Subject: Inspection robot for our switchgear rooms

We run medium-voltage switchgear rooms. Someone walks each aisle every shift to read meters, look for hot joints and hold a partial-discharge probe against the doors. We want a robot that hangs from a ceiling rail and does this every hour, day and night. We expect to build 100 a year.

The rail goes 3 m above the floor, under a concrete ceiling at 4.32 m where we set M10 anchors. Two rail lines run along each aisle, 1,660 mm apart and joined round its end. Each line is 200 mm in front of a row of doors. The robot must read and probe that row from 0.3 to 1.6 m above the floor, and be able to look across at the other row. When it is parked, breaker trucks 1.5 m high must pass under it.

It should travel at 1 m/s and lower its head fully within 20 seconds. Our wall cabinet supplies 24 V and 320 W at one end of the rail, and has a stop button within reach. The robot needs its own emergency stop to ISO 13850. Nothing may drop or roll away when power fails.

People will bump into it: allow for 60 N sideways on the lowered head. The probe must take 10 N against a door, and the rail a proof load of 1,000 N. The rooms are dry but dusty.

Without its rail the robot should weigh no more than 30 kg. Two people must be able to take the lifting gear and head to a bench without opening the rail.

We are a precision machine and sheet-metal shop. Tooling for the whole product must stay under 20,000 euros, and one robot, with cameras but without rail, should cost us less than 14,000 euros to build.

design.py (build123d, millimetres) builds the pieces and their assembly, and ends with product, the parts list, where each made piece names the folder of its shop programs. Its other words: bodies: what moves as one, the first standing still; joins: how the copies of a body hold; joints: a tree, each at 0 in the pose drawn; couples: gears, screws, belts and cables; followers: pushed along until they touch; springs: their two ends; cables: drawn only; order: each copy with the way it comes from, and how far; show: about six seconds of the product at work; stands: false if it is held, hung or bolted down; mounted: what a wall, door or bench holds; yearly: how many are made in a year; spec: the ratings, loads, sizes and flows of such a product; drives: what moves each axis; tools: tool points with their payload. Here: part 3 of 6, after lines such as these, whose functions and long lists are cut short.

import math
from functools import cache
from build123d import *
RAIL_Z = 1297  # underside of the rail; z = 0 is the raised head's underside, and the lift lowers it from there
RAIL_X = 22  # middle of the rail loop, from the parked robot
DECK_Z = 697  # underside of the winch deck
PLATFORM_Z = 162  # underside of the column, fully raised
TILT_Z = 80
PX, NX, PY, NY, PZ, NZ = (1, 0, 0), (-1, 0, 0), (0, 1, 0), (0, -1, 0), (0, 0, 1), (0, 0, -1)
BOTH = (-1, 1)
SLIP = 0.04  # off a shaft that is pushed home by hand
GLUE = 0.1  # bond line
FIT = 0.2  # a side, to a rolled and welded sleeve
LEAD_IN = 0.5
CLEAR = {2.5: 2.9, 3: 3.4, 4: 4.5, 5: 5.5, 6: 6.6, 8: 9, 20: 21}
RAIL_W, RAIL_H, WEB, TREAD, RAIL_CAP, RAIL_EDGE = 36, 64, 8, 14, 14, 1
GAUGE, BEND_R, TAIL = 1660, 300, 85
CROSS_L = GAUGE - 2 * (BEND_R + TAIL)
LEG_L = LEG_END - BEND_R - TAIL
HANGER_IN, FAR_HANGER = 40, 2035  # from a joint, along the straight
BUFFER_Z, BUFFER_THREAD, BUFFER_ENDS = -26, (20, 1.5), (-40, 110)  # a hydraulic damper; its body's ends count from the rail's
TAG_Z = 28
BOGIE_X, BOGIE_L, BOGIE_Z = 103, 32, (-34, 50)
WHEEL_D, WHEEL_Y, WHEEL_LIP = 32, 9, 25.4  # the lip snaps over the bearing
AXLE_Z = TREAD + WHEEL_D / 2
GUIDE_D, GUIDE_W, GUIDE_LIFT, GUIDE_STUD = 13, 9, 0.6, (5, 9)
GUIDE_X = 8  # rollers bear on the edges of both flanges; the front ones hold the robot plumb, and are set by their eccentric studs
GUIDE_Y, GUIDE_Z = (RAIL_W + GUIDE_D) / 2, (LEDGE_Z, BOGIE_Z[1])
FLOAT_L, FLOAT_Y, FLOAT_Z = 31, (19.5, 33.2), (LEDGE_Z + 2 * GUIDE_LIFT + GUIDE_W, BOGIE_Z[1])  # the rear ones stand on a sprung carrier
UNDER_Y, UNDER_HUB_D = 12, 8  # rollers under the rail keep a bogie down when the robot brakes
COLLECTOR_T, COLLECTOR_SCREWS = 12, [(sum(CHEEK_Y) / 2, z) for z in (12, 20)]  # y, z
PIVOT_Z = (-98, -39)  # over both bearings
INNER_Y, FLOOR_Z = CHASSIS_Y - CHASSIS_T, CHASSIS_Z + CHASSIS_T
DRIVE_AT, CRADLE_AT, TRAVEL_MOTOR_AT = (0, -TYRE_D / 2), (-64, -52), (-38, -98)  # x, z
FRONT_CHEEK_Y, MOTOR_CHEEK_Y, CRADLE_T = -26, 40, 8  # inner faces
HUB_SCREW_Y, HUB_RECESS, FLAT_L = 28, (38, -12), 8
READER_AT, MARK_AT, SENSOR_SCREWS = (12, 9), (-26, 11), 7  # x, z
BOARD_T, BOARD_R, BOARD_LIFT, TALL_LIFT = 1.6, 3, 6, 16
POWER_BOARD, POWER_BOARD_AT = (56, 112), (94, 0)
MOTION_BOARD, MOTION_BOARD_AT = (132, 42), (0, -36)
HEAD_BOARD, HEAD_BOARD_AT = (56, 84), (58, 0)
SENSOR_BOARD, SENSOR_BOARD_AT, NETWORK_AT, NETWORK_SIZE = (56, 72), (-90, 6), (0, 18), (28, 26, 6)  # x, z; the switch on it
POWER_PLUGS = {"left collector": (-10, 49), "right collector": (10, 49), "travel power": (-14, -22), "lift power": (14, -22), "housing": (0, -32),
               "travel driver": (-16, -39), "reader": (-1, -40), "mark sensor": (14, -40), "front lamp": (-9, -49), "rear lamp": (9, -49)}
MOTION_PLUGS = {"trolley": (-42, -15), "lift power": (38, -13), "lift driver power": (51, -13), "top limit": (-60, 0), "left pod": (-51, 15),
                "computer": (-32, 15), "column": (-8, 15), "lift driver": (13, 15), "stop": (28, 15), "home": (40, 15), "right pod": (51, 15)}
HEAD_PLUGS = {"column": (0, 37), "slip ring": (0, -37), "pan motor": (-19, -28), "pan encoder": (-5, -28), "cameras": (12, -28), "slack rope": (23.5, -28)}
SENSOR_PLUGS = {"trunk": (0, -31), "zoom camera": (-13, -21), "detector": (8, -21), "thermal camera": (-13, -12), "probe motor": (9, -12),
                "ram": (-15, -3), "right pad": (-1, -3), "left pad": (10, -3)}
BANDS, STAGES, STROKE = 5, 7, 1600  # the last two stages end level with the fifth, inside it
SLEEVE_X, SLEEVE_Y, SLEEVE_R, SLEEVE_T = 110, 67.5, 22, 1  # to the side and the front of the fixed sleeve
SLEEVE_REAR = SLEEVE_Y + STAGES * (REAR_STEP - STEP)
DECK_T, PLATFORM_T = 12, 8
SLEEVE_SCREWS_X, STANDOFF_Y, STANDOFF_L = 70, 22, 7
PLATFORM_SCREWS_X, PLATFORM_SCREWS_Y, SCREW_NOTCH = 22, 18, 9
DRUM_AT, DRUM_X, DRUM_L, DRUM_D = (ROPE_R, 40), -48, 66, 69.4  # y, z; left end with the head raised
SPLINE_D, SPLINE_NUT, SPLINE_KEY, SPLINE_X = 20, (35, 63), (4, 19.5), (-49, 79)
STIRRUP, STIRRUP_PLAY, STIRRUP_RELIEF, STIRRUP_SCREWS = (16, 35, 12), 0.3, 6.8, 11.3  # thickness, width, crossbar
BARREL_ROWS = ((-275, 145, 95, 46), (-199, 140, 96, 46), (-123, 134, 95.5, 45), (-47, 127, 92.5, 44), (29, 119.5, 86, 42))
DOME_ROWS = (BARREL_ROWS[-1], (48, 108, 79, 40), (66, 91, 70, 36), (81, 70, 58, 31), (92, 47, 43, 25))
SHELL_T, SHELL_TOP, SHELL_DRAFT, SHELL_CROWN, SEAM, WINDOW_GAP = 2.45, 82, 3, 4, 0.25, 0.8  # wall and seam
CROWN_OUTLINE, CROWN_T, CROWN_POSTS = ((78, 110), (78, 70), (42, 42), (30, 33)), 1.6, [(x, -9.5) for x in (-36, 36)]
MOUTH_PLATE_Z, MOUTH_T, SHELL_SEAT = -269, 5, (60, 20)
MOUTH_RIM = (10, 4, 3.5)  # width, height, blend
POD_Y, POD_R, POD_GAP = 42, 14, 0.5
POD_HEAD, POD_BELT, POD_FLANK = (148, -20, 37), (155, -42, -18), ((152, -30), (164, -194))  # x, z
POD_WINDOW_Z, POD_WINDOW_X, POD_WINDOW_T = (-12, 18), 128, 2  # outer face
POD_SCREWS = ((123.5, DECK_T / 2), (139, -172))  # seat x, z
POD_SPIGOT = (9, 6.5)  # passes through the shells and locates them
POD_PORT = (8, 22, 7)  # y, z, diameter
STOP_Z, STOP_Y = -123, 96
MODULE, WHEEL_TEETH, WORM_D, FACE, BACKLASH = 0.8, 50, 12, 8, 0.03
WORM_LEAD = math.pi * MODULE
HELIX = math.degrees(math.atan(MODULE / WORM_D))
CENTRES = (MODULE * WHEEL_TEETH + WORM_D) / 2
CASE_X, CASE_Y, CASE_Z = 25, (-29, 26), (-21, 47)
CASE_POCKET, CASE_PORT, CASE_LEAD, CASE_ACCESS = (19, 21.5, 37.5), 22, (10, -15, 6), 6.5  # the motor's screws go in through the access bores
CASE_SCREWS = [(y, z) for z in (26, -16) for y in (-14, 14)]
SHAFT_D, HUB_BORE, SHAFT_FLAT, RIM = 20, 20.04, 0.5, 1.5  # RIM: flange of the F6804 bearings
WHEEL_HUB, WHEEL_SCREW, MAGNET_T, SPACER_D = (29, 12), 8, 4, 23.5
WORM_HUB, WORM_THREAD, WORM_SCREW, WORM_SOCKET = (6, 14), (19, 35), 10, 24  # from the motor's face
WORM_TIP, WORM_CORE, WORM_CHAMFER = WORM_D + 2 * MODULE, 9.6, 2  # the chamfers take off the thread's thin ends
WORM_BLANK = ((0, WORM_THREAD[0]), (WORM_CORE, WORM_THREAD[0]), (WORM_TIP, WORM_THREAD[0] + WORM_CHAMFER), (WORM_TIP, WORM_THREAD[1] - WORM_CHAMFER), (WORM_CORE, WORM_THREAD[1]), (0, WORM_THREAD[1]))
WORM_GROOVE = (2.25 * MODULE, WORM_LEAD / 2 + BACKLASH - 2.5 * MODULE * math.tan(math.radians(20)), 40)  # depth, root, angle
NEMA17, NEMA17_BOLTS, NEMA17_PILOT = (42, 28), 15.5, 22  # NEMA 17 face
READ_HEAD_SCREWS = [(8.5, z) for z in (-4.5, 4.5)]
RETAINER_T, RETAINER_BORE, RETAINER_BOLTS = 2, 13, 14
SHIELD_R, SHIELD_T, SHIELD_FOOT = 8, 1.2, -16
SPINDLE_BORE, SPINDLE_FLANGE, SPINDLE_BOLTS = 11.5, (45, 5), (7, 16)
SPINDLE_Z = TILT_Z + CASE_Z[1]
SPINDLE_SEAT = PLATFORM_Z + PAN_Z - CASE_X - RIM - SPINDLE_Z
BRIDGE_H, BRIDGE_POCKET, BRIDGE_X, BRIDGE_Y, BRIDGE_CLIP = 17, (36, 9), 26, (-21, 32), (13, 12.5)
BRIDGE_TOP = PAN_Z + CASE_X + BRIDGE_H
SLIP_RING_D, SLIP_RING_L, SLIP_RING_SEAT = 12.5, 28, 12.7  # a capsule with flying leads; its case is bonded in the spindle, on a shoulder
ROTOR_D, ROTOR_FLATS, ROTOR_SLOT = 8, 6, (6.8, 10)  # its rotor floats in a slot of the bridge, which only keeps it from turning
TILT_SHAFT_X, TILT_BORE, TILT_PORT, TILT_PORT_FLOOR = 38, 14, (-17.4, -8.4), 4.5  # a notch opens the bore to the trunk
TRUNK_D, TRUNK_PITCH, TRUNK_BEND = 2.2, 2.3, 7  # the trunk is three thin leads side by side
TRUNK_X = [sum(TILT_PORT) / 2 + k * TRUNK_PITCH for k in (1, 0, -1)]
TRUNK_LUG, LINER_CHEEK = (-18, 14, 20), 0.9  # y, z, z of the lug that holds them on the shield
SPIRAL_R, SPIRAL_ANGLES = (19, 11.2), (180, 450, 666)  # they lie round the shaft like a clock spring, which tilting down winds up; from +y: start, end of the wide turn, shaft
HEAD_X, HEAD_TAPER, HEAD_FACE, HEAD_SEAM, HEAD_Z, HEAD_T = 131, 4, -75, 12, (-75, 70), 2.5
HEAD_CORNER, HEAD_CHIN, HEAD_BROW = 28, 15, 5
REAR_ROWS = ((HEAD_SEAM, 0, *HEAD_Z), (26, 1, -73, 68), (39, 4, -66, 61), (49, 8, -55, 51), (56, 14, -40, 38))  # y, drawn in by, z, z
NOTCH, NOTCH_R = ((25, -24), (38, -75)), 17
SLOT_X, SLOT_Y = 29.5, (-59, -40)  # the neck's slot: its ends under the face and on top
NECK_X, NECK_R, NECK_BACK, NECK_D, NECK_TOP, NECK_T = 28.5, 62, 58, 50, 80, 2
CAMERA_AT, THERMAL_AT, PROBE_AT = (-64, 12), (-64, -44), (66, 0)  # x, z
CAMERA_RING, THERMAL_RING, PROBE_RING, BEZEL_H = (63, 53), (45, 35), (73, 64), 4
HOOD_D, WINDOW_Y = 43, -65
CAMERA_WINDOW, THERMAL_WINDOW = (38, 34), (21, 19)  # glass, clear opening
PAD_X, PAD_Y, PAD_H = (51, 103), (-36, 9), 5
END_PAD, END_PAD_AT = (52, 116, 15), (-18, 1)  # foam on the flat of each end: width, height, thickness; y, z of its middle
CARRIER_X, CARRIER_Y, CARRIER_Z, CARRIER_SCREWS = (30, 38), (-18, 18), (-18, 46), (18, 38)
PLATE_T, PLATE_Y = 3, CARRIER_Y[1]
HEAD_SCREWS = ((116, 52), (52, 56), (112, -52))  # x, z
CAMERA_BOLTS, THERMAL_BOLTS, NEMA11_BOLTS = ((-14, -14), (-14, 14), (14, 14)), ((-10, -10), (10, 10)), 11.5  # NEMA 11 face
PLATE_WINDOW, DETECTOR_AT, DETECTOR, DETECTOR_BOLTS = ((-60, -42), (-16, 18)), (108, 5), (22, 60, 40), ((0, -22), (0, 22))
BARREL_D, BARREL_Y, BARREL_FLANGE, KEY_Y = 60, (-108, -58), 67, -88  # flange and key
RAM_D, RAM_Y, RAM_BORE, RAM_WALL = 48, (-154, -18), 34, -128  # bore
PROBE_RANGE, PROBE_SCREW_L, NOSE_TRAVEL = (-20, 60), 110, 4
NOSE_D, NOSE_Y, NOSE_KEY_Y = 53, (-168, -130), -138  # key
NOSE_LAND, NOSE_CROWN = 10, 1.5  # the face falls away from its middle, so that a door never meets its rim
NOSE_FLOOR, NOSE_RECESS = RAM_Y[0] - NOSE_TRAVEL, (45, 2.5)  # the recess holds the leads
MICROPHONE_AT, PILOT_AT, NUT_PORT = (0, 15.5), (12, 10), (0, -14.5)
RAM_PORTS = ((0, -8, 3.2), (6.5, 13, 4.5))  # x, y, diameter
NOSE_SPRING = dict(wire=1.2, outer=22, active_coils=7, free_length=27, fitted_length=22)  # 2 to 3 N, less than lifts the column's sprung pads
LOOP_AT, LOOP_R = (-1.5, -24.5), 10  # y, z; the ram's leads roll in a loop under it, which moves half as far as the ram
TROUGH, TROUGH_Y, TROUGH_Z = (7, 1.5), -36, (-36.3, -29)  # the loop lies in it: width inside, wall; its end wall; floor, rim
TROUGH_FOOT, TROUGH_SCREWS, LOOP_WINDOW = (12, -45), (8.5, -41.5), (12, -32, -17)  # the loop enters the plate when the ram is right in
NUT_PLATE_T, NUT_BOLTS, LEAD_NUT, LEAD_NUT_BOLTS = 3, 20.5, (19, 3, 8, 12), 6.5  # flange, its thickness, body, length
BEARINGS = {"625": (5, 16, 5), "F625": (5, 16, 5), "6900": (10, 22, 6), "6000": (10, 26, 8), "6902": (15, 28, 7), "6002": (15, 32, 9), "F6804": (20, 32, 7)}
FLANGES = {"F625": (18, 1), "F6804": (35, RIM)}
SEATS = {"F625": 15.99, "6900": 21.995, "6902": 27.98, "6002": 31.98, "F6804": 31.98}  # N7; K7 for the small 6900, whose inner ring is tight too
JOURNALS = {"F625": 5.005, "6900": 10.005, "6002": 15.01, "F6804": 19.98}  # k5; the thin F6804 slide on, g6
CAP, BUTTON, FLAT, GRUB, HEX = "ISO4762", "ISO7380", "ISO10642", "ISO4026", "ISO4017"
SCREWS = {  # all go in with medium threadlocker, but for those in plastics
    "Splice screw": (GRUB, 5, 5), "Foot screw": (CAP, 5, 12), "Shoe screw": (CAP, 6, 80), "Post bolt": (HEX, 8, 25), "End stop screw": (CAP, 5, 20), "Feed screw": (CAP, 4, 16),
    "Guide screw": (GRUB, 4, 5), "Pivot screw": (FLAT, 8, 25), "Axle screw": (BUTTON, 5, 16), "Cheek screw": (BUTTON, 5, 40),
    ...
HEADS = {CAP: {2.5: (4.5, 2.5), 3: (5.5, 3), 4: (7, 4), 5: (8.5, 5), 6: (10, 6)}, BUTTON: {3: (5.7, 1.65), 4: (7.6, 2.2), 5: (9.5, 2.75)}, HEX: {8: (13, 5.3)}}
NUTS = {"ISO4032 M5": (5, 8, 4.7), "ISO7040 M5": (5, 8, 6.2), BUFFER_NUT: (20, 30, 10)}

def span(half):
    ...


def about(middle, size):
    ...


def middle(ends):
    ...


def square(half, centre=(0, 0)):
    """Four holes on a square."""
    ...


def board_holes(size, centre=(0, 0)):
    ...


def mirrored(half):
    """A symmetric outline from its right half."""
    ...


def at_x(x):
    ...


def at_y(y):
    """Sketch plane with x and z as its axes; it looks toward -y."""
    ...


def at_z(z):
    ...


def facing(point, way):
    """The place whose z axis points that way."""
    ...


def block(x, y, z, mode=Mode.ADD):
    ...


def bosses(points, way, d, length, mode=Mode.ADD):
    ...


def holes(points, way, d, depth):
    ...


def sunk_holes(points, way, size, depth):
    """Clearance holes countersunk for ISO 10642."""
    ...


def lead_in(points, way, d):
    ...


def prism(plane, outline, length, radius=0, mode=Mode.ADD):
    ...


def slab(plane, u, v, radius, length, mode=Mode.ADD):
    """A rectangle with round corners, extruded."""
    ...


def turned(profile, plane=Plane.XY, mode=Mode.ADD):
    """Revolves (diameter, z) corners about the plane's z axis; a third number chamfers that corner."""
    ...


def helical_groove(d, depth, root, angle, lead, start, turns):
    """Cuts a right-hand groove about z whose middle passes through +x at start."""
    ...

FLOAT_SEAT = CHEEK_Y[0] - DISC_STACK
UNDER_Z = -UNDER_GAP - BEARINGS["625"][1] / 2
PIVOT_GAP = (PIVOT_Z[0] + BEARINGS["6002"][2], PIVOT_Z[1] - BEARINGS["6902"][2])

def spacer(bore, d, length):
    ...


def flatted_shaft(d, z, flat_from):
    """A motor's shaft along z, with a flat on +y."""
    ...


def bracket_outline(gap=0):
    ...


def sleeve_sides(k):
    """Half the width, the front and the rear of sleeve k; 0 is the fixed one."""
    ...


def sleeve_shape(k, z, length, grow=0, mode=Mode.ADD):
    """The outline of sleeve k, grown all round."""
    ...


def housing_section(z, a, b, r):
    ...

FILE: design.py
def grown(rows, grow):
    """The rows of a skin that lies that far outside (or inside) the given one."""
    root, out = math.sqrt(2), []
    reach = [(z, a, b, (a + b) / root - (root - 1) * r) for z, a, b, r in rows]  # to the side, the front and the corner
    for k, (z, *sizes) in enumerate(reach):
        p, q = reach[max(k - 1, 0)], reach[min(k + 1, len(rows) - 1)]
        a, b, corner = (size + grow * math.hypot(1, (q[i] - p[i]) / (q[0] - p[0])) for i, size in enumerate(sizes, 1))
        out.append((z, a, b, ((a + b) / root - corner) / (root - 1)))
    return out

def housing_rows(grow):
    barrel, dome = grown(BARREL_ROWS, grow), grown(DOME_ROWS, grow)
    barrel[-1] = dome[0] = tuple(map(middle, zip(barrel[-1], dome[0])))
    return barrel, dome


@cache
def housing_body(grow=0, below=0):
    """Barrel and dome, which meet in a crease at the shoulder; below runs the barrel on past its mouth."""
    barrel, dome = housing_rows(grow)
    with BuildPart() as body:
        for rows in (barrel, dome):
            loft([housing_section(*row) for row in rows], clean=False)
        if below:
            extrude(housing_section(*barrel[0]), below, dir=NZ, clean=False)
    return body.part


def shell(side):
    """One thermoformed half, with the holes that the pods cover."""
    add(housing_body())
    add(housing_body(-SHELL_T, 1), mode=Mode.SUBTRACT)
    block(span(200), (side * SEAM, side * 200), (BARREL_ROWS[0][0], SHELL_TOP), Mode.INTERSECT)
    holes([(-200, side * STANDOFF_Y, z) for _, z in POD_SCREWS], PX, POD_SPIGOT[0] + 0.5, 400)
    holes([(-200, side * POD_PORT[0], POD_PORT[1])], PX, POD_PORT[2], 400)


def make_front_shell():
    with BuildPart() as front:
        shell(-1)
        extrude(bracket_outline(WINDOW_GAP), 40, dir=NY, mode=Mode.SUBTRACT)
    return front.part


def make_rear_shell():
    with BuildPart() as rear:
        shell(1)
        holes([(0, SLEEVE_REAR, STOP_Z)], PY, 16.5, 40)
    return rear.part


def make_crown():
    top, gap = DOME_ROWS[-1][0], 0.6
    with BuildPart() as crown:
        loft([housing_section(*row) for row in grown(DOME_ROWS, gap + CROWN_T)])
        inner = grown(DOME_ROWS, gap)
        loft([housing_section(*row) for row in inner], mode=Mode.SUBTRACT)
        rim = grown(DOME_ROWS, gap + CROWN_T)[-1]
        loft([housing_section(*rim), housing_section(top + 3, rim[1] - 9, rim[2] - 7, rim[3] - 6)], ruled=True)
        prism(at_y(100), mirrored(CROWN_OUTLINE), 200, 5, Mode.INTERSECT)
        bosses([(*p, DECK_T) for p in CROWN_POSTS], PZ, 10, top - DECK_T)
        holes([(*p, DECK_T) for p in CROWN_POSTS], PZ, CLEAR[3], 4)
        holes([(*p, DECK_T + 4) for p in CROWN_POSTS], PZ, 6.5, top)
    return crown.part


def mouth_section():
    """It lies clear inside both shells."""
    _, a, b, r = BARREL_ROWS[0]
    inset = SHELL_T + 0.7
    return housing_section(MOUTH_PLATE_Z, a - inset - 0.7, b - inset, r - inset)


def make_mouth_plate():
    with BuildPart() as plate:
        extrude(mouth_section(), MOUTH_T, dir=PZ)
        sleeve_shape(0, MOUTH_PLATE_Z, MOUTH_T, FIT, Mode.SUBTRACT)
    return plate.part


def make_mouth_rim():
    """The housing's rounded lip, bonded under the mouth plate; it covers the shells' trimmed edges."""
    (z, a, b, r), (width, height, blend) = BARREL_ROWS[0], MOUTH_RIM
    with BuildPart() as rim:
        extrude(mouth_section(), MOUTH_PLATE_Z - z + 2 * SEAM, dir=NZ)
        extrude(housing_section(z - 2 * SEAM, a, b, r), height, dir=NZ)
        extrude(housing_section(MOUTH_PLATE_Z, a - width, b - width, r - width), MOUTH_PLATE_Z - z + 2 * height, dir=NZ, mode=Mode.SUBTRACT)
        fillet(rim.edges().group_by(Axis.Z)[0], blend)
    return rim.part


def make_shell_seat():
    (length, height), (seat, z), under = SHELL_SEAT, POD_SCREWS[1], POD_SPIGOT[1]
    with BuildPart() as block_:
        slab(at_x(SLEEVE_X + GLUE), span(length / 2), about(z, height), 3, seat - under - SLEEVE_X - GLUE)
        slab(at_x(SLEEVE_X + 3), span(STANDOFF_Y - 7), about(z, height - 5), 5.5, 30, Mode.SUBTRACT)
        holes([(seat - under, s * STANDOFF_Y, z) for s in BOTH], NX, 4, 11)
    return block_.part


def make_pod():
    root, (x, low, top), (belt_x, *belt_z), (upper, lower) = 90, POD_HEAD, POD_BELT, POD_FLANK
    with BuildPart() as pod:
        with BuildPart() as head:
            slab(at_z(low), (root, x), span(POD_Y), POD_R, top - low)
            fillet(head.edges().group_by(Axis.Z)[-1], POD_R - 2)
        with BuildPart() as belt:
            slab(at_z(belt_z[0]), (root, belt_x), span(POD_Y + 3), POD_R + 2, belt_z[1] - belt_z[0])
            fillet(belt.edges().group_by(Axis.Z)[-1] + belt.edges().group_by(Axis.Z)[0], 8)
        with BuildPart() as flank:
            prism(at_y(POD_Y - 1), [(root, upper[1]), upper, lower, (root, lower[1])], 2 * POD_Y - 2)
            fillet([e for e in flank.edges() if e.center().X > root + 1 and e.center().Z < upper[1] - 1], POD_R - 2)
        prism(at_y(POD_Y - 6), [(root, upper[1] - 8), (upper[0] - 4, upper[1] - 8), (lower[0] - 5, lower[1] + 6), (root, lower[1] + 6)], 2 * POD_Y - 12, mode=Mode.SUBTRACT)
        slab(at_z(POD_WINDOW_Z[0] + 3), (root, x - 5), span(15), 2, top - 9 - POD_WINDOW_Z[0], Mode.SUBTRACT)  # room for the sensor
        block((root, x), span(15), (POD_WINDOW_Z[0] + 3, POD_WINDOW_Z[1] - 3), Mode.SUBTRACT)
        with BuildPart(mode=Mode.SUBTRACT):
            pod_band(1, POD_WINDOW_T + GLUE, 0.2)
        seat, z = POD_SCREWS[1]
        bosses([(seat - 5, s * STANDOFF_Y, z) for s in BOTH], PX, 12, lower[0] - seat + 0.5)
        add(housing_body(POD_GAP), mode=Mode.SUBTRACT)
        for seat, z in POD_SCREWS:
            bosses([(seat, s * STANDOFF_Y, z) for s in BOTH], NX, *POD_SPIGOT)
            holes([(root, s * STANDOFF_Y, z) for s in BOTH], PX, CLEAR[4], seat - root)
            holes([(seat, s * STANDOFF_Y, z) for s in BOTH], PX, 8, 40)
    return pod.part


def pod_band(out, depth, room):
    """The strip round the pod's outer corners that its window takes."""
    x, (low, top) = POD_HEAD[0], POD_WINDOW_Z
    for grow, mode in ((out, Mode.ADD), (-depth, Mode.SUBTRACT)):
        slab(at_z(low - room), (0, x + grow), span(POD_Y + grow), POD_R + grow, top - low + 2 * room, mode)
    block((POD_WINDOW_X - room, 200), span(100), span(100), Mode.INTERSECT)


def make_pod_window():
    with BuildPart() as window:
        pod_band(0, POD_WINDOW_T, 0)
        holes([(POD_HEAD[0], s * STANDOFF_Y, POD_SCREWS[0][1]) for s in BOTH], NX, 4.5, POD_WINDOW_T)  # for the key to the pod's screws
    return window.part


def make_obstacle_sensor():
    with BuildPart() as sensor:
        slab(at_z(POD_WINDOW_Z[0] + 3), (128, 142), span(13), 2, 20)
        bosses([(142, s * 6.5, 2) for s in BOTH], PX, 10, 2)
    return sensor.part


def make_stop_button():
    with BuildPart() as button:
        turned([(0, -18), (15, -18), (15, -11), (16, -11), (16, 0), (22, 0), (22, 5), (14, 5), (14, 9), (30, 9), (30, 17, 4), (0, 17)])
    return button.part


def make_stop_nut():
    return spacer(16, 21, 4)


# ================================================================ worm drive: wheel axis x, worm axis y, motor behind
MOTOR_HOLES = square(NEMA17_BOLTS, (0, CENTRES))
SPINDLE_HOLES = [(u * SPINDLE_BOLTS[0], v * SPINDLE_BOLTS[1]) for u in BOTH for v in BOTH]
WORM_SEAT = CASE_Y[1] - CASE_Y[0] - BEARINGS["F625"][2]  # from the motor's face
WORM_START = CASE_Y[1] - 4.25 * WORM_LEAD
WORM_NUT = CASE_Y[1] - CASE_Y[0] + RETAINER_T
WORM_RELIEF, WORM_END = (WORM_NUT - 1.8, WORM_NUT - 0.5), WORM_NUT + 8
RETAINER_HOLES = [(0, CENTRES + s * RETAINER_BOLTS) for s in BOTH]


def make_worm_case():
    (front, back), (low, top), (x, y, roof) = CASE_Y, CASE_Z, CASE_POCKET
    with BuildPart() as case:
        block(span(CASE_X), CASE_Y, CASE_Z)
        slab(at_z(low), span(x), span(y), 7.5, roof - low, Mode.SUBTRACT)
        holes([(-CASE_X, 0, 0)], PX, SEATS["F6804"], 2 * CASE_X)
        holes([(0, back, CENTRES)], NY, NEMA17_PILOT + 0.05, back - y + 1)  # NEMA 17 pilot
        holes([(0, front, CENTRES)], PY, SEATS["F625"], -front - y + 1)
        holes([(0, front, CENTRES)], PY, FLANGES["F625"][0] + 0.4, FLANGES["F625"][1])
        holes([(u, front, v) for u, v in RETAINER_HOLES], PY, 3, 8)
        holes([(u, back, v) for u, v in MOTOR_HOLES], NY, CLEAR[3], back - y)
        holes([(u, front, v) for u, v in MOTOR_HOLES], PY, CASE_ACCESS, y - front)
        holes([(CASE_LEAD[0], back, CASE_LEAD[1])], NY, CASE_LEAD[2], back - y + 4)
        holes([(0, 0, top)], NZ, CASE_PORT, top - roof)
        holes([(u, v, top) for u, v in SPINDLE_HOLES], NZ, 4, top - roof)
        holes([(-CASE_X, u, v) for u, v in CASE_SCREWS], PX, 4, 2 * CASE_X)
        sunk_holes([(u, front, v) for u, v in READ_HEAD_SCREWS], PY, 3, -front - y)
    return case.part


@cache
def make_worm():
    """Along z from the motor's face; a groove faces +y at the wheel's axis."""
    tip, (back, hub), end, (relief, past) = WORM_TIP, WORM_HUB, WORM_THREAD[1], WORM_RELIEF
    journal = JOURNALS["F625"]
    with BuildPart() as worm:
        with BuildPart():
            turned(WORM_BLANK)
            helical_groove(tip, *WORM_GROOVE, WORM_LEAD, WORM_START, 9)
        turned([(0, back), (tip, back, LEAD_IN), (tip, hub), (WORM_CORE, hub), (WORM_CORE, end + 3), (7.5, end + 3), (7.5, WORM_SEAT), (journal, WORM_SEAT),
                (journal, relief), (3.8, relief), (3.8, past), (5, past), (5, WORM_END, LEAD_IN), (0, WORM_END)])
        holes([(0, 0, back)], PZ, 5, WORM_SOCKET - back)
        holes([(0, tip / 2, WORM_SCREW)], NY, 3, tip / 2)
    return worm.part


def gear_outline(teeth, module, backlash):
    """Involute teeth of 20 degrees, one of them on +x."""
    pitch = teeth * module / 2
    base, root, tip = pitch * math.cos(math.radians(20)), pitch - 1.25 * module, pitch + module

    def involute(r):
        angle = math.acos(min(base / r, 1))
        return math.tan(angle) - angle

    def point(r, k, side):
        angle = 2 * math.pi * k / teeth + side * ((math.pi * module / 2 - backlash) / (2 * pitch) + involute(pitch) - involute(r))
        return r * math.cos(angle), r * math.sin(angle)

    with BuildSketch() as outline:
        with BuildLine():
            for k in range(teeth):
                for side in BOTH:
                    ThreePointArc(*[point(r, k, side) for r in (root, pitch, tip)])
                Line(point(tip, k, -1), point(tip, k, 1))
                Line(point(root, k, 1), point(root, k + 1, -1))
        make_face()
    return outline.sketch.face()


@cache
def make_worm_wheel():
    twist = math.degrees(FACE * math.tan(math.radians(HELIX)) / (MODULE * WHEEL_TEETH / 2))
    hub, end = WHEEL_HUB
    start = gear_outline(WHEEL_TEETH, MODULE, BACKLASH).moved(Pos(0, 0, -FACE / 2) * Rot(0, 0, -twist / 2))
    with BuildPart() as wheel:
        turned([(HUB_BORE, -FACE / 2, LEAD_IN), (hub, -FACE / 2), (hub, end, LEAD_IN), (HUB_BORE, end, LEAD_IN)])
        holes([(-hub / 2, 0, WHEEL_SCREW)], PX, 4, hub / 2)
        with BuildPart():  # toothed rim
            add(Solid.extrude_linear_with_rotation(start, (0, 0, 0), (0, 0, FACE), twist))
            holes([(0, 0, -FACE / 2)], PZ, hub - 2, FACE)
    return wheel.part


def make_stepper():
    side, length = NEMA17
    with BuildPart() as motor:
        slab(at_z(-length), span(side / 2), span(side / 2), 4, length)
        bosses([(0, 0, 0)], PZ, NEMA17_PILOT, 2)
        holes([(0, 0, 2)], NZ, 5.1, 22)
        holes([(x, y, 0) for x, y in square(NEMA17_BOLTS)], NZ, 3, 4.5)
    return motor.part


def make_stepper_shaft():
    with BuildPart() as shaft:
        flatted_shaft(5, (-19.9, 22), 5)
    return shaft.part


def make_magnet_ring():
    return spacer(SHAFT_D + 0.05, 30, MAGNET_T)


def make_read_head():
    wall = -CASE_POCKET[1]
    with BuildPart() as head:
        prism(at_z(-8), [(5.5, wall), (10, wall), (13, wall + 0.8), (15.5, wall + 2.6), (15.5, wall + 5.5), (5.5, wall + 5.5)], 16)
        holes([(x, wall, z) for x, z in READ_HEAD_SCREWS], PY, 3, 5.5)
    return head.part


def make_worm_retainer():
    """Holds the flange of the worm's bearing, so that the thrust stays out of the motor."""
    with BuildPart() as plate:
        prism(Plane.XY, mirrored([(4, -RETAINER_BOLTS - 4), (11, 0), (4, RETAINER_BOLTS + 4)]), RETAINER_T, 3)
        holes([(0, 0, 0)], PZ, RETAINER_BORE, RETAINER_T)
        holes([(0, s * RETAINER_BOLTS, 0) for s in BOTH], PZ, CLEAR[3], RETAINER_T)
    return plate.part


def make_worm_spacer():
    return plain_ring(7.5, 5.1, RETAINER_T)


def make_cable_shield():
    """A hood over the tilt worm and a wall beside its wheel, with a lug that holds the trunk."""
    half, outer, (lug, *lug_z) = CASE_POCKET[1] - GLUE, SHIELD_R + SHIELD_T, TRUNK_LUG
    with BuildPart() as shield:
        bosses([(0, -half, CENTRES)], PY, 2 * outer, 2 * half)
        holes([(0, -half, CENTRES)], PY, 2 * SHIELD_R, 2 * half)
        block(span(outer), span(half), (0, CENTRES), Mode.SUBTRACT)
        block((-outer, -SHIELD_R), span(half), (SHIELD_FOOT, CENTRES))
        holes([(-outer, 0, 0)], PX, SHAFT_D + 4, SHIELD_T)
        with BuildSketch(at_z(lug_z[0])) as outline:
            with Locations((TRUNK_X[0], lug)):
                SlotCenterToCenter(2 * (TRUNK_X[0] - TRUNK_X[-1]), TRUNK_PITCH + 1.8)
            with Locations((-outer, lug)):
                Rectangle(2 * outer, 2 * outer, align=(Align.MIN, Align.CENTER), mode=Mode.SUBTRACT)
        extrude(outline.sketch, lug_z[1] - lug_z[0])
        with BuildSketch(at_z(lug_z[0])) as way:
            with Locations((TRUNK_X[1], lug)):
                SlotCenterToCenter(TRUNK_X[0] - TRUNK_X[-1], TRUNK_PITCH)
        extrude(way.sketch, lug_z[1] - lug_z[0], mode=Mode.SUBTRACT)
    return shield.part


# ================================================================ platform and pan
def make_platform():
    x, _, y = (side - SLEEVE_T - FIT for side in sleeve_sides(STAGES))
    with BuildPart() as platform:
        sleeve_shape(STAGES, 0, PLATFORM_T, -SLEEVE_T - FIT)
        holes([(0, 0, 0)], PZ, 25, PLATFORM_T)
        holes([(0, 0, PLATFORM_T)], NZ, 36, RIM + 0.5)
        slab(at_z(2.5), (-78, -36), span(34), 8, PLATFORM_T, Mode.SUBTRACT)
        sunk_holes([(*p, 0) for p in CASE_SCREWS], PZ, 4, PLATFORM_T)
        holes([(*p, 0) for p in board_holes(HEAD_BOARD, HEAD_BOARD_AT)], PZ, 3, PLATFORM_T)
        holes([(s * PLATFORM_SCREWS_X, y, PLATFORM_T / 2) for s in BOTH], NY, 4, 11)
        for s in BOTH:
            holes([(s * x, u * PLATFORM_SCREWS_Y, PLATFORM_T / 2) for u in BOTH], (-s, 0, 0), 4, 11)
    return platform.part


def make_rope_bridge():
    pocket, depth = BRIDGE_POCKET
    with BuildPart() as bridge:
        slab(Plane.XY, span(BRIDGE_X), BRIDGE_Y, 3, BRIDGE_H)
        holes([(0, 0, 0)], PZ, pocket, depth)
        with BuildSketch() as slot:
            SlotOverall(ROTOR_SLOT[1], ROTOR_SLOT[0], rotation=90)
        extrude(slot.sketch, BRIDGE_H, mode=Mode.SUBTRACT)
        holes([(*p, 0) for p in CASE_SCREWS], PZ, CLEAR[4], BRIDGE_H)
        sunk_holes([(0, s * STIRRUP_SCREWS, depth) for s in BOTH], PZ, 5, BRIDGE_H - depth)
        holes([(BRIDGE_X, *BRIDGE_CLIP)], NX, 3, 9)
    return bridge.part


SPINDLE_CLIP, CLIP_GROOVE = SPINDLE_SEAT + 2 * (CASE_X + RIM), (19, 1.3)  # DIN 471
SPINDLE_TOP = SPINDLE_CLIP + 4.5
ROTOR_L = PLATFORM_Z + BRIDGE_TOP - SPINDLE_Z - SPINDLE_TOP
SPINDLE_FLAT = about(SPINDLE_SEAT + RIM + CASE_X - WHEEL_SCREW, FLAT_L)
PAN_SPACER = (BEARINGS["F6804"][2] - CASE_X - RIM, -FACE / 2)
TILT_FLATS = [about(z, FLAT_L) for z in (-middle(CARRIER_X), WHEEL_SCREW, middle(CARRIER_X))]


def make_pan_spindle():
    (flange, t), d, clip, (root, width) = SPINDLE_FLANGE, JOURNALS["F6804"], SPINDLE_CLIP, CLIP_GROOVE
    with BuildPart() as spindle:
        turned([(SPINDLE_BORE, -2, 1), (CASE_PORT - SLIP, -2, LEAD_IN), (CASE_PORT - SLIP, 0), (flange, 0, 0.3), (flange, t, 0.3), (23, t), (23, SPINDLE_SEAT), (d, SPINDLE_SEAT),
                (d, clip), (root, clip), (root, clip + width), (d, clip + width), (d, SPINDLE_TOP, LEAD_IN), (SLIP_RING_SEAT, SPINDLE_TOP, LEAD_IN),
                (SLIP_RING_SEAT, SPINDLE_TOP - SLIP_RING_L), (SPINDLE_BORE, SPINDLE_TOP - SLIP_RING_L)])
        holes([(x, y, 0) for x, y in SPINDLE_HOLES], PZ, CLEAR[4], t)
        block(span(SHAFT_D), (-SHAFT_D, SHAFT_FLAT - SHAFT_D / 2), SPINDLE_FLAT, Mode.SUBTRACT)
    return spindle.part


def make_pan_spacer():
    """Between the pan wheel and the upper bearing."""
    return spacer(SHAFT_D + 0.1, SPACER_D, PAN_SPACER[1] - PAN_SPACER[0])


def make_circlip():
    with BuildPart() as clip:
        turned([(19, 0), (23.6, 0), (23.6, 1.2), (19, 1.2)])
        block(span(1.5), (0, 15), (0, 1.2), Mode.SUBTRACT)
    return clip.part


def make_slip_ring():
    with BuildPart() as case:
        turned([(0, -SLIP_RING_L), (SLIP_RING_D, -SLIP_RING_L, 0.3), (SLIP_RING_D, 0), (ROTOR_D + 0.1, 0), (ROTOR_D + 0.1, 2 - SLIP_RING_L), (0, 2 - SLIP_RING_L)])
    return case.part


def make_slip_ring_rotor():
    with BuildPart() as rotor:
        turned([(0, 2.1 - SLIP_RING_L), (ROTOR_D, 2.1 - SLIP_RING_L), (ROTOR_D, ROTOR_L, LEAD_IN), (0, ROTOR_L)])
        for s in BOTH:
            block((s * ROTOR_FLATS / 2, s * ROTOR_D), span(ROTOR_D), (1, ROTOR_L), Mode.SUBTRACT)
    return rotor.part


# ================================================================ tilt and head
def make_tilt_shaft():
    """It slides through its bearings up to its collar."""
    d, end, outer, inner = JOURNALS["F6804"], TILT_SHAFT_X, -CARRIER_X[0], -CASE_X - RIM
    with BuildPart() as shaft:
        turned([(TILT_BORE, -end, 1), (d, -end, LEAD_IN), (d, outer), (SPACER_D, outer, 0.3), (SPACER_D, inner, 0.3), (d, inner), (d, end, LEAD_IN), (TILT_BORE, end, 1)])
        for ends in TILT_FLATS:
            block((-SHAFT_D, SHAFT_FLAT - SHAFT_D / 2), span(SHAFT_D), ends, Mode.SUBTRACT)
        block(span(SHAFT_D), (-SHAFT_D, -TILT_PORT_FLOOR), TILT_PORT, Mode.SUBTRACT)
    return shaft.part


def polar(r, angle, centre=(0, 0)):
    return centre[0] + r * math.cos(math.radians(angle)), centre[1] + r * math.sin(math.radians(angle))


SADDLE_AT = polar(SPIRAL_R[1] - TRUNK_BEND, SPIRAL_ANGLES[2])  # y, z


def make_port_liner():
    """It fills the shaft's notch. The trunk runs off the shaft over its saddle, between two cheeks, and does not flex there."""
    left, right = TILT_PORT[0] + GLUE, TILT_PORT[1] - GLUE
    with BuildPart() as liner:
        bosses([(left, 0, 0)], PX, SHAFT_D - 2 * GLUE, right - left)
        with BuildSketch(at_x(left + LINER_CHEEK)) as groove:
            Circle(SHAFT_D)
            with Locations(SADDLE_AT):
                Circle(TRUNK_BEND - TRUNK_D / 2 - GLUE, mode=Mode.SUBTRACT)
        extrude(groove.sketch, right - left - 2 * LINER_CHEEK, mode=Mode.SUBTRACT)
        block(TILT_PORT, (TILT_PORT_FLOOR + GLUE, SHAFT_D), span(SHAFT_D), Mode.INTERSECT)
    return liner.part


def make_tilt_spacer():
    """Between a bearing and a carrier, and between a bearing and each worm wheel's magnet ring."""
    return spacer(SHAFT_D + 0.1, SPACER_D, CARRIER_X[0] - CASE_X - RIM)


def make_carrier():
    t = CARRIER_X[1] - CARRIER_X[0]
    with BuildPart() as carrier:
        slab(at_x(-t / 2), CARRIER_Y, CARRIER_Z, 3, t)
        holes([(-t / 2, 0, 0)], PX, HUB_BORE, t)
        for s in BOTH:
            lead_in([(s * t / 2, 0, 0)], (-s, 0, 0), HUB_BORE)
        holes([(0, 0, CARRIER_Z[0])], PZ, 4, -CARRIER_Z[0])
        holes([(0, PLATE_Y, z) for z in CARRIER_SCREWS], NY, 3, 10)
    return carrier.part


def sensor_plate(side):
    outline = [(SLOT_X - 0.3, -18), (SLOT_X - 0.3, 46), (40, 46), (44, 62), (122, 60), (118, -59), (48, -59), (38, -18)]
    prism(at_y(PLATE_Y + PLATE_T), [(side * x, z) for x, z in outline], PLATE_T, 1.5)
    holes([(side * x, PLATE_Y, z) for x, z in HEAD_SCREWS] + [(side * middle(CARRIER_X), PLATE_Y, z) for z in CARRIER_SCREWS], PY, CLEAR[3], PLATE_T)


ZOOM_HOLES, THERMAL_HOLES, DETECTOR_HOLES = ([(x + u, z + v) for u, v in bolts] for (x, z), bolts in ((CAMERA_AT, CAMERA_BOLTS), (THERMAL_AT, THERMAL_BOLTS), (DETECTOR_AT, DETECTOR_BOLTS)))


def make_camera_plate():
    with BuildPart() as plate:
        sensor_plate(-1)
        slab(at_y(PLATE_Y + PLATE_T), *PLATE_WINDOW, 5, PLATE_T, Mode.SUBTRACT)
        holes([(x, PLATE_Y, z) for x, z in ZOOM_HOLES + THERMAL_HOLES], PY, CLEAR[3], PLATE_T)
        holes([(x, PLATE_Y, z) for x, z in board_holes(SENSOR_BOARD, SENSOR_BOARD_AT)], PY, 3, PLATE_T)
    return plate.part


def make_probe_plate():
    with BuildPart() as plate:
        sensor_plate(1)
        holes([(PROBE_AT[0], PLATE_Y, PROBE_AT[1])], PY, 22.3, PLATE_T)  # NEMA 11 pilot
        holes([(x, PLATE_Y, z) for x, z in square(NEMA11_BOLTS, PROBE_AT)], PY, CLEAR[2.5], PLATE_T)
        holes([(x, PLATE_Y, z) for x, z in DETECTOR_HOLES], PY, CLEAR[3], PLATE_T)
        slab(at_y(PLATE_Y + PLATE_T), about(PROBE_AT[0], LOOP_WINDOW[0]), LOOP_WINDOW[1:], 3, PLATE_T, Mode.SUBTRACT)
        holes([(PROBE_AT[0] + s * TROUGH_SCREWS[0], PLATE_Y, TROUGH_SCREWS[1]) for s in BOTH], PY, 3, PLATE_T)
    return plate.part


def make_lead_trough():
    """Under the ram. The bush in its end wall holds the fixed end of the leads' loop."""
    (width, wall), (floor, rim), (half, low), way = TROUGH, TROUGH_Z, TROUGH_FOOT, LOOP_AT[1] - LOOP_R
    with BuildPart() as trough:
        block(span(width / 2 + wall), (TROUGH_Y, PLATE_Y), (floor - wall, rim))
        slab(at_y(PLATE_Y), span(half), (low, floor + wall), 2, PLATE_T)
        slab(at_y(TROUGH_Y), span(width / 2 + wall), (2 * way - rim, rim), 0, NUT_PLATE_T)
        block(span(width / 2), (TROUGH_Y, PLATE_Y), TROUGH_Z, Mode.SUBTRACT)
        holes([(0, TROUGH_Y, way)], NY, 6, NUT_PLATE_T)
        holes([(s * TROUGH_SCREWS[0], PLATE_Y, TROUGH_SCREWS[1]) for s in BOTH], NY, CLEAR[3], PLATE_T)
    return trough.part


def notch(grow=0, mode=Mode.SUBTRACT):
    """The arch between the lobes."""
    (x, top), (wide, low) = NOTCH
    with BuildSketch(at_y(100)) as arch:
        Polygon(*mirrored([(x + grow, top + grow), (2 * wide - x + grow, 2 * low - top + grow)]), align=None)
        fillet(arch.vertices().group_by(Axis.Y)[-1], NOTCH_R + grow)
    extrude(arch.sketch, 200, dir=NY, mode=mode)


def make_neck_cover(side):
    """Half of the drum between the lobes; its underside is the roof of the arch."""
    def drum(inset, x, mode):
        with BuildPart(mode=Mode.PRIVATE) as body:
            with BuildSketch(Plane.YZ) as outline:
                Circle(NECK_R - inset)
                with Locations((NECK_BACK / 2 - inset, 26 - inset / 2)):
                    RectangleRounded(NECK_BACK, 52 - inset, 5 - inset)
                with Locations((NECK_BACK - inset, 0)):
                    Rectangle(20, 200, align=(Align.MIN, Align.CENTER), mode=Mode.SUBTRACT)
            extrude(outline.sketch, x, both=True)
            bosses([(0, 0, 40)], PZ, NECK_D - 2 * inset, NECK_TOP - 40 + inset)
            block(span(NECK_X), span(100), (-100, NOTCH[0][1] - NOTCH_R / 2 + inset), Mode.SUBTRACT)
            notch(inset)
        add(body.part, mode=mode)

    with BuildPart() as cover:
        drum(0, NECK_X, Mode.ADD)
        drum(NECK_T, CASE_X + 0.2, Mode.SUBTRACT)
        bosses([(side * CASE_X, y, z) for y, z in CASE_SCREWS[:2]], (side, 0, 0), 10, 1)
        holes([(0, 0, 0)], (side, 0, 0), 36, NECK_X)
        sunk_holes([(side * NECK_X, y, z) for y, z in CASE_SCREWS[:2]], (-side, 0, 0), 4, 4)
        block((side * GLUE, side * 100), span(100), span(100), Mode.INTERSECT)
    return cover.part


def make_left_neck_cover():
    return make_neck_cover(-1)


def make_right_neck_cover():
    return make_neck_cover(1)


def head_flank(z):
    """Half the head's width; it narrows downward."""
    return HEAD_X - HEAD_TAPER * (HEAD_Z[1] - z) / (HEAD_Z[1] - HEAD_Z[0])


def head_front(inset):
    sections = []
    for z in (HEAD_Z[0] + inset, HEAD_Z[1] - inset):
        with BuildSketch(at_z(z), mode=Mode.PRIVATE) as section:
            RectangleRounded(2 * (head_flank(z) - inset), 2 * (-HEAD_FACE - inset), HEAD_CORNER - inset)
        sections.append(section.sketch.face())
    with BuildPart(mode=Mode.PRIVATE) as body:
        loft(sections, ruled=True)
        fillet(body.edges().group_by(Axis.Z)[0], HEAD_CHIN - inset)
        fillet(body.edges().group_by(Axis.Z)[-1], HEAD_BROW - inset)
        notch(inset)
        if not inset:
            fillet([e for e in body.edges() if abs(e.center().X) < NOTCH[1][0] + 0.5 and e.center().Y < 0 and e.center().Z < 0 and e.length < 100], 2)
    return body.part


def make_head_shell():
    low, top = HEAD_Z
    with BuildPart() as shell_:
        add(head_front(0))
        with BuildPart(mode=Mode.SUBTRACT):
            add(head_front(HEAD_T))
            for s in BOTH:
                block((s * SLOT_X, s * (SLOT_X + HEAD_T)), span(100), span(100), Mode.SUBTRACT)  # the lobes' inner walls
                block((s * (PAD_X[0] - 6), s * (PAD_X[1] + 6)), (PAD_Y[0] - 6, 100), (low, low + 5), Mode.SUBTRACT)
            for (x, z), ring in ((CAMERA_AT, CAMERA_RING), (THERMAL_AT, THERMAL_RING)):
                bosses([(x, HEAD_FACE, z)], PY, ring[1] + 6, WINDOW_Y - HEAD_FACE + 5, Mode.SUBTRACT)
        block(span(SLOT_X), (SLOT_Y[0], 200), (low, 0), Mode.SUBTRACT)
        block(span(SLOT_X), (SLOT_Y[1], 200), (0, top), Mode.SUBTRACT)
        block(span(CARRIER_X[1]), (CARRIER_Y[0] - 0.5, 200), (CARRIER_Z[0] - 0.5, CARRIER_Z[1] + 0.5), Mode.SUBTRACT)
        block(span(200), (HEAD_SEAM, 200), span(100), Mode.SUBTRACT)
        for s in BOTH:
            block((s * (PAD_X[0] - 3), s * (PAD_X[1] + 3)), (PAD_Y[0] - 3, 100), (low, low + 2.5), Mode.SUBTRACT)
            holes([(s * (PAD_X[1] - 6), middle(PAD_Y), low)], PZ, 5, 6)
            for x, z in HEAD_SCREWS:
                bosses([(s * x, PLATE_Y, z)], NY, 9, 22)
                wall = ((s * x, s * (head_flank(z) - 1)), (-4, HEAD_SEAM), about(z, 4)) if x > 100 else (about(s * x, 4), (-4, HEAD_SEAM), (z, top - 1))
                block(*wall)
                holes([(s * x, PLATE_Y, z)], NY, 4, 9)
        for (x, z), (outer, inner), hood, (window, clear) in ((CAMERA_AT, CAMERA_RING, HOOD_D, CAMERA_WINDOW), (THERMAL_AT, THERMAL_RING, THERMAL_WINDOW[0] + 4, THERMAL_WINDOW)):
            deep = WINDOW_Y - HEAD_FACE
            turned([(0, 0), (outer + 0.2, 0), (outer + 0.2, 1), (inner, 1), (inner - 4, deep - 2), (hood + 0.2, deep - 2), (hood + 0.2, deep), (window + 0.2, deep), (window + 0.2, deep + 2),
                    (clear, deep + 2), (clear, deep + 6), (0, deep + 6)], Plane(facing((x, HEAD_FACE, z), PY)), Mode.SUBTRACT)
        holes([(PROBE_AT[0], HEAD_FACE, PROBE_AT[1])], PY, PROBE_RING[1] + 0.3, HEAD_T)
    return shell_.part


def rear_body(inset):
    sections = []
    for k, (y, x, low, top) in enumerate(REAR_ROWS):
        grow = inset * (1 + 0.2 * k)
        with BuildSketch(at_y(y - inset * (k == len(REAR_ROWS) - 1))) as section:
            Polygon(*mirrored([(head_flank(z) - x - grow, z) for z in (low + grow, top - grow)]), align=None)
            fillet(section.vertices().group_by(Axis.Y)[0], HEAD_CHIN + k - inset)
            fillet(section.vertices().group_by(Axis.Y)[-1], HEAD_BROW + 3 * k - inset)
        sections.append(section.sketch.face())
    with BuildPart(mode=Mode.PRIVATE) as body:
        loft(sections)
        notch(inset)
        block((-200, SLOT_X + inset), span(100), span(100), Mode.SUBTRACT)
    return body.part


@cache
def make_right_rear_cover():
    back = PLATE_Y + PLATE_T
    with BuildPart() as cover:
        add(rear_body(0))
        with BuildPart(mode=Mode.SUBTRACT):
            add(rear_body(HEAD_T))
            bosses([(x, back, z) for x, z in HEAD_SCREWS], PY, 10, 40, Mode.SUBTRACT)
        block(span(CARRIER_X[1]), (0, back + 4), (CARRIER_Z[0] - 0.5, CARRIER_Z[1] + 0.5), Mode.SUBTRACT)
        holes([(x, back, z) for x, z in HEAD_SCREWS], PY, CLEAR[3], 4)
        holes([(x, back + 4, z) for x, z in HEAD_SCREWS], PY, 6.5, 40)
    return cover.part


def make_left_rear_cover():
    with BuildPart() as cover:
        add(mirror(make_right_rear_cover(), Plane.YZ, mode=Mode.PRIVATE))
    return cover.part

def bezel(outer, inner):
    with BuildPart() as ring:
        turned([(inner, 0), (outer, 0), (outer, BEZEL_H), (inner, BEZEL_H)])
        fillet(ring.edges().group_by(Axis.Z)[-1].sort_by(SortBy.RADIUS)[-1], 2.5)
    return ring.part


def make_camera_ring():
    return bezel(*CAMERA_RING)


def make_thermal_ring():
    return bezel(*THERMAL_RING)


def make_probe_ring():
    return bezel(*PROBE_RING)  # M64 x 1: the barrel's nut


def plain_ring(d, bore, t):
    with BuildPart() as ring:
        turned([(bore, 0), (d, 0), (d, t), (bore, t)])
    return ring.part


def make_camera_hood():
    return plain_ring(HOOD_D, CAMERA_WINDOW[1] + 2, 2.5)


def make_thermal_retainer():
    return plain_ring(THERMAL_WINDOW[0] + 4, THERMAL_WINDOW[1], 2.5)


def make_disc(d, t):
    with BuildPart() as disc:
        bosses([(0, 0, 0)], PZ, d, t)
    return disc.part


LENS_Z = PLATE_Y - WINDOW_Y - 6  # from the plate


def camera(side, lens, length, bolts):
    with BuildPart() as module:
        slab(Plane.XY, span(side / 2), span(side / 2), 3, length - 14)
        bosses([(0, 0, 0)], PZ, lens, length)
        holes([(*p, 0) for p in bolts], PZ, 3, 7)
    return module.part


def make_zoom_camera():
    """It stands on pillars: the leads from the tilt shaft pass behind it."""
    return camera(40, 30, LENS_Z - TALL_LIFT, CAMERA_BOLTS)


def make_thermal_camera():
    return camera(28, 17, LENS_Z, THERMAL_BOLTS)


def make_discharge_detector():
    width, height, depth = DETECTOR
    with BuildPart() as detector:
        slab(Plane.XY, span(width / 2), span(height / 2), 2, depth)
        holes([(*p, 0) for p in DETECTOR_BOLTS], PZ, 3, 7)
    return detector.part


def make_bumper_pad():
    with BuildPart() as pad:
        slab(at_z(HEAD_Z[0] - PAD_H), span((PAD_X[1] - PAD_X[0]) / 2), PAD_Y, 6, PAD_H + 2.5)
        fillet(pad.edges().group_by(Axis.Z)[0], 4)
    return pad.part


def make_end_pad():
    """The raised head travels at the height of a tall person's."""
    width, height, t = END_PAD
    with BuildPart() as pad:
        slab(Plane.XY, span(width / 2), span(height / 2), 12, t)
        fillet(pad.edges().group_by(Axis.Z)[-1], 8)
    return pad.part


# ================================================================ probe: z points out of the face, y up
KEY_W, KEY_DEPTH, NOSE_KEY_W = 4.2, 2.5, 3.2
SPRING_POCKET, SWITCH_D, SENSOR_D, SENSOR_SKIN = NOSE_SPRING["outer"] + 1, 6, 16, 2
BARREL_THREAD = (-HEAD_FACE - 0.9, -HEAD_FACE + 3.5)
SENSOR_Z = NOSE_RECESS[1] - NOSE_FLOOR
NOSE_SPRING_SEAT = SENSOR_Z - NOSE_SPRING["fitted_length"]
SWITCH_L = NOSE_SPRING_SEAT + RAM_WALL
INSET_L = -NOSE_Y[0] - NOSE_CROWN - SENSOR_Z  # of microphone and lamp


def make_probe_barrel():
    (tip, back), bore, wall = (-y for y in BARREL_Y), RAM_D + 0.2, -HEAD_FACE - HEAD_T
    thread = PROBE_RING[1]
    with BuildPart() as barrel:
        turned([(bore, back, LEAD_IN), (BARREL_D, back, LEAD_IN), (BARREL_D, wall - 3), (BARREL_FLANGE, wall - 3, 0.3), (BARREL_FLANGE, wall), (thread, wall),
                (thread, BARREL_THREAD[1], 0.7), (BARREL_D, BARREL_THREAD[1]), (BARREL_D, tip, 1.5), (bore, tip, LEAD_IN)])
        holes([(0, BARREL_D / 2, -KEY_Y)], NY, 4, 10)
    return barrel.part


KEY_PLAY = 0.075  # a slot's round ends stand that far inside its key's travel
RAM_SLOT = (-KEY_Y - PROBE_RANGE[1] + KEY_PLAY, -KEY_Y - PROBE_RANGE[0] - KEY_PLAY)
NOSE_SLOT = (-NOSE_KEY_Y + KEY_PLAY, -NOSE_KEY_Y + NOSE_TRAVEL - KEY_PLAY)


def key_slot(y, ends, width):
    with BuildSketch(at_y(y)) as slot:
        with Locations((0, middle(ends))):
            SlotCenterToCenter(ends[1] - ends[0], width, rotation=90)
    extrude(slot.sketch, -10, mode=Mode.SUBTRACT)


def make_probe_ram():
    (tip, back), pocket = (-y for y in RAM_Y), SPRING_POCKET
    with BuildPart() as ram:
        turned([(RAM_BORE, back, LEAD_IN), (RAM_D, back, LEAD_IN), (RAM_D, tip, 1), (pocket, tip, LEAD_IN), (pocket, NOSE_SPRING_SEAT), (SWITCH_D, NOSE_SPRING_SEAT), (SWITCH_D, -RAM_WALL), (RAM_BORE, -RAM_WALL)])
        key_slot(RAM_D / 2 - KEY_DEPTH, RAM_SLOT, KEY_W)
        holes([(0, RAM_D / 2, -NOSE_KEY_Y)], NY, 3, 9.5)
        for x, y, d in RAM_PORTS:
            holes([(x, y, tip)], NZ, d, tip + RAM_WALL)
        holes([(s * NUT_BOLTS, 0, back) for s in BOTH], PZ, 2.5, 10)
    return ram.part


def make_probe_nose():
    (tip, back), floor = (-y for y in NOSE_Y), -NOSE_FLOOR
    with BuildPart() as nose:
        turned([(RAM_D + 0.2, back, LEAD_IN), (NOSE_D, back, LEAD_IN), (NOSE_D, tip - NOSE_CROWN, 1), (NOSE_LAND, tip), (0, tip), (0, tip - SENSOR_SKIN),
                (SENSOR_D, tip - SENSOR_SKIN), (SENSOR_D, SENSOR_Z), (NOSE_RECESS[0], SENSOR_Z), (NOSE_RECESS[0], floor), (RAM_D + 0.2, floor)])
        holes([(*MICROPHONE_AT, tip)], NZ, 13, tip - floor)
        holes([(*PILOT_AT, tip)], NZ, 5, tip - floor)
        key_slot(RAM_D / 2 - 1, NOSE_SLOT, NOSE_KEY_W)
    return nose.part


def make_microphone():
    with BuildPart() as microphone:
        turned([(0, 0), (13 - GLUE, 0), (13 - GLUE, INSET_L), (10.5, INSET_L), (7, 3), (0, 3)])
    return microphone.part


def make_contact_switch():
    with BuildPart() as switch:
        turned([(0, -SWITCH_L), (SWITCH_D, -SWITCH_L), (SWITCH_D, 0), (12, 0), (12, 16), (4, 16), (4, 17.8), (0, 17.8)])
    return switch.part


def make_probe_motor():
    with BuildPart() as motor:
        slab(at_z(-28), span(14), span(14), 3, 28)
        bosses([(0, 0, 0)], PZ, 22, 2)
        holes([(0, 0, 2)], NZ, 5.1, 24)
        holes([(x, y, 0) for x, y in square(NEMA11_BOLTS)], NZ, 2.5, 5)
    return motor.part


def make_probe_screw():
    with BuildPart() as screw:
        turned([(0, -21.9), (5, -21.9), (5, PROBE_SCREW_L, LEAD_IN), (0, PROBE_SCREW_L)])  # Tr5 x 2
    return screw.part


def make_probe_nut():
    flange, t, d, length = LEAD_NUT
    with BuildPart() as nut:
        turned([(5.1, -t), (flange, -t), (flange, 0), (d, 0), (d, length - t), (5.1, length - t)])
        holes([(s * LEAD_NUT_BOLTS, 0, 0) for s in BOTH], NZ, CLEAR[2.5], t)
    return nut.part


def make_nut_plate():
    with BuildPart() as plate:
        bosses([(0, 0, 0)], PZ, RAM_D - 0.5, NUT_PLATE_T)
        for d, points in ((LEAD_NUT[2] + 0.4, [(0, 0)]), (6, [NUT_PORT]), (CLEAR[2.5], [(s * NUT_BOLTS, 0) for s in BOTH]), (2.5, [(s * LEAD_NUT_BOLTS, 0) for s in BOTH])):
            holes([(x, y, 0) for x, y in points], PZ, d, NUT_PLATE_T)
    return plate.part


# ================================================================ standard parts
@cache
def make_screw(name):
    kind, d, length = SCREWS[name]
    with BuildPart() as screw:
        bosses([(0, 0, 0)], NZ, d, length)
        top = 0
        if kind == FLAT:
            turned([(0, 0), (2.24 * d, 0), (d, -0.62 * d), (0, -0.62 * d)])
        elif kind == HEX:
            with BuildSketch():
                RegularPolygon(HEADS[kind][d][0] / 2, 6, major_radius=False)
            extrude(amount=HEADS[kind][d][1])
        elif kind != GRUB:
            head, top = HEADS[kind][d]
            turned([(0, 0), (head, 0), (head, top * (0.9 if kind == CAP else 0.2)), (head * (0.9 if kind == CAP else 0.55), top), (0, top)])
        if kind != HEX:
            with BuildSketch(at_z(top)):
                RegularPolygon(d * {CAP: 0.4, GRUB: 0.25}.get(kind, 0.3), 6, major_radius=False)
            extrude(amount=-0.4 * d, mode=Mode.SUBTRACT)
    return screw.part


@cache
def make_nut(name):
    d, flats, height = NUTS[name]
    with BuildPart() as nut:
        with BuildSketch():
            RegularPolygon(flats / 2, 6, major_radius=False)
            Circle(d / 2, mode=Mode.SUBTRACT)
        extrude(amount=height)
    return nut.part


def make_insert(d, length):
    with BuildPart() as insert:
        turned([(d, 0), (d + 1, 0), (d + 1, -length), (d, -length)])
    return insert.part


@cache
def make_inner_ring(name):
    bore, d, width = BEARINGS[name]
    with BuildPart() as ring:
        turned([(bore, 0, 0.3), (bore + 0.32 * (d - bore), 0), (bore + 0.32 * (d - bore), width), (bore, width, 0.3)])
    return ring.part


@cache
def make_outer_ring(name):
    bore, d, width = BEARINGS[name]
    inside = bore + 0.32 * (d - bore) + 0.1
    with BuildPart() as ring:
        turned([(inside, 0), (d, 0, 0.3), (d, width), (inside, width)])
        if name in FLANGES:
            flange, t = FLANGES[name]
            turned([(d - 1, width - t), (flange, width - t), (flange, width), (d - 1, width)])
    return ring.part


# ================================================================ places
TRACK, TROLLEY, HOUSING = Pos(RAIL_X, 0, RAIL_Z), Pos(0, 0, RAIL_Z), Pos(0, 0, DECK_Z)
PLATFORM, HEAD = Pos(0, 0, PLATFORM_Z), Pos(0, 0, TILT_Z)
SIDES = [Rot(0, 0, 0), Rot(0, 0, 180)]
HALF, TURN_END = GAUGE / 2, BEND_R + TAIL
SPLICES = [TRACK * Pos(s * CROSS_L / 2, 0) for s in BOTH] + [TRACK * Pos(s * HALF, TURN_END) * Rot(0, 0, 90) for s in BOTH]
HANGERS = [TRACK * Pos(s * (CROSS_L / 2 - HANGER_IN), 0, RAIL_H) for s in BOTH] + [
    TRACK * Pos(s * HALF, TURN_END + y, RAIL_H) * Rot(0, 0, -90 * s) for y in (HANGER_IN, FAR_HANGER) for s in BOTH]
TAGS = [TRACK * facing(p, way) for p, way in (((READER_AT[0] - RAIL_X, -WEB / 2, TAG_Z), NY), ((-HALF - WEB / 2, 900, TAG_Z), NX), ((HALF + WEB / 2, 900, TAG_Z), PX))]
RAIL_ENDS = [at * Pos(LEG_L, 0) for at in SPLICES[2:]]
BUFFERS = [at * facing((0, 0, BUFFER_Z), PX) for at in RAIL_ENDS]
BOGIES = [TROLLEY * Pos(s * BOGIE_X, 0) for s in BOTH]
CHEEKS = [bogie * side for bogie in BOGIES for side in SIDES]
AXLES = [cheek * facing((0, WHEEL_Y, AXLE_Z), PY) for cheek in CHEEKS]
GUIDE_ROWS = [*[(-GUIDE_Y, z, PZ) for z in GUIDE_Z], *[(GUIDE_Y, z, way) for z, way in zip(FLOAT_Z, (NZ, PZ))]]  # fixed, then sprung
ROLLERS = [bogie * facing((s * GUIDE_X, y, z), way) for bogie in BOGIES for y, z, way in GUIDE_ROWS for s in BOTH]
GUIDE_LOCK = (GUIDE_STUD[0] - SLIP / 2) / 2 + SCREWS["Guide screw"][2]
FLOAT_SPRINGS = [bogie * facing((0, FLOAT_SEAT, AXLE_Z), PY) for bogie in BOGIES]
UNDER_ROLLERS = [cheek * facing((0, UNDER_Y, UNDER_Z), PY) for cheek in CHEEKS]
COLLECTORS = [bogie * Pos(-s * (BOGIE_L + COLLECTOR_T) / 2, 0) for s, bogie in zip(BOTH, BOGIES)]
PIVOTS, TOP_PIVOTS = ([bogie * Pos(0, 0, z) for bogie in BOGIES] for z in (PIVOT_Z[0], PIVOT_GAP[1]))
CRADLE_FACES = ((FRONT_CHEEK_Y, NY), (MOTOR_CHEEK_Y, PY))
DRIVE_AXIS = TROLLEY * facing((DRIVE_AT[0], 0, DRIVE_AT[1]), PY)
DRIVE_SEATS = [TROLLEY * facing((DRIVE_AT[0], y, DRIVE_AT[1]), way) for y, way in CRADLE_FACES]
TRAVEL_AXIS = TROLLEY * facing((TRAVEL_MOTOR_AT[0], 0, TRAVEL_MOTOR_AT[1]), PY)
PLATE_BACK = PLATE_Y + PLATE_T
BOARDS = {  # body, place, size, height of its pillars, sockets
    "power": ("travel", TROLLEY * Pos(*POWER_BOARD_AT, FLOOR_Z), POWER_BOARD, BOARD_LIFT, POWER_PLUGS),
    "head": ("lift", PLATFORM * Pos(*HEAD_BOARD_AT, PLATFORM_T), HEAD_BOARD, BOARD_LIFT, HEAD_PLUGS),
    "sensor": ("tilt", HEAD * facing((SENSOR_BOARD_AT[0], PLATE_BACK, SENSOR_BOARD_AT[1]), PY), SENSOR_BOARD, BOARD_LIFT, SENSOR_PLUGS),
    "motion": ("travel", HOUSING * Pos(*MOTION_BOARD_AT, DECK_T), MOTION_BOARD, TALL_LIFT, MOTION_PLUGS),
}
BOARD_PLACES = {name: at * Pos(0, 0, lift) for name, (_, at, _, lift, _) in BOARDS.items()}
PILLARS = [at * Pos(x, y) for _, at, size, _, _ in BOARDS.values() for x, y in board_holes(size)]
WINCH = HOUSING * facing((0, *DRUM_AT), PX)
PEDESTAL = WINCH * Pos(0, 0, SPLINE_X[1])
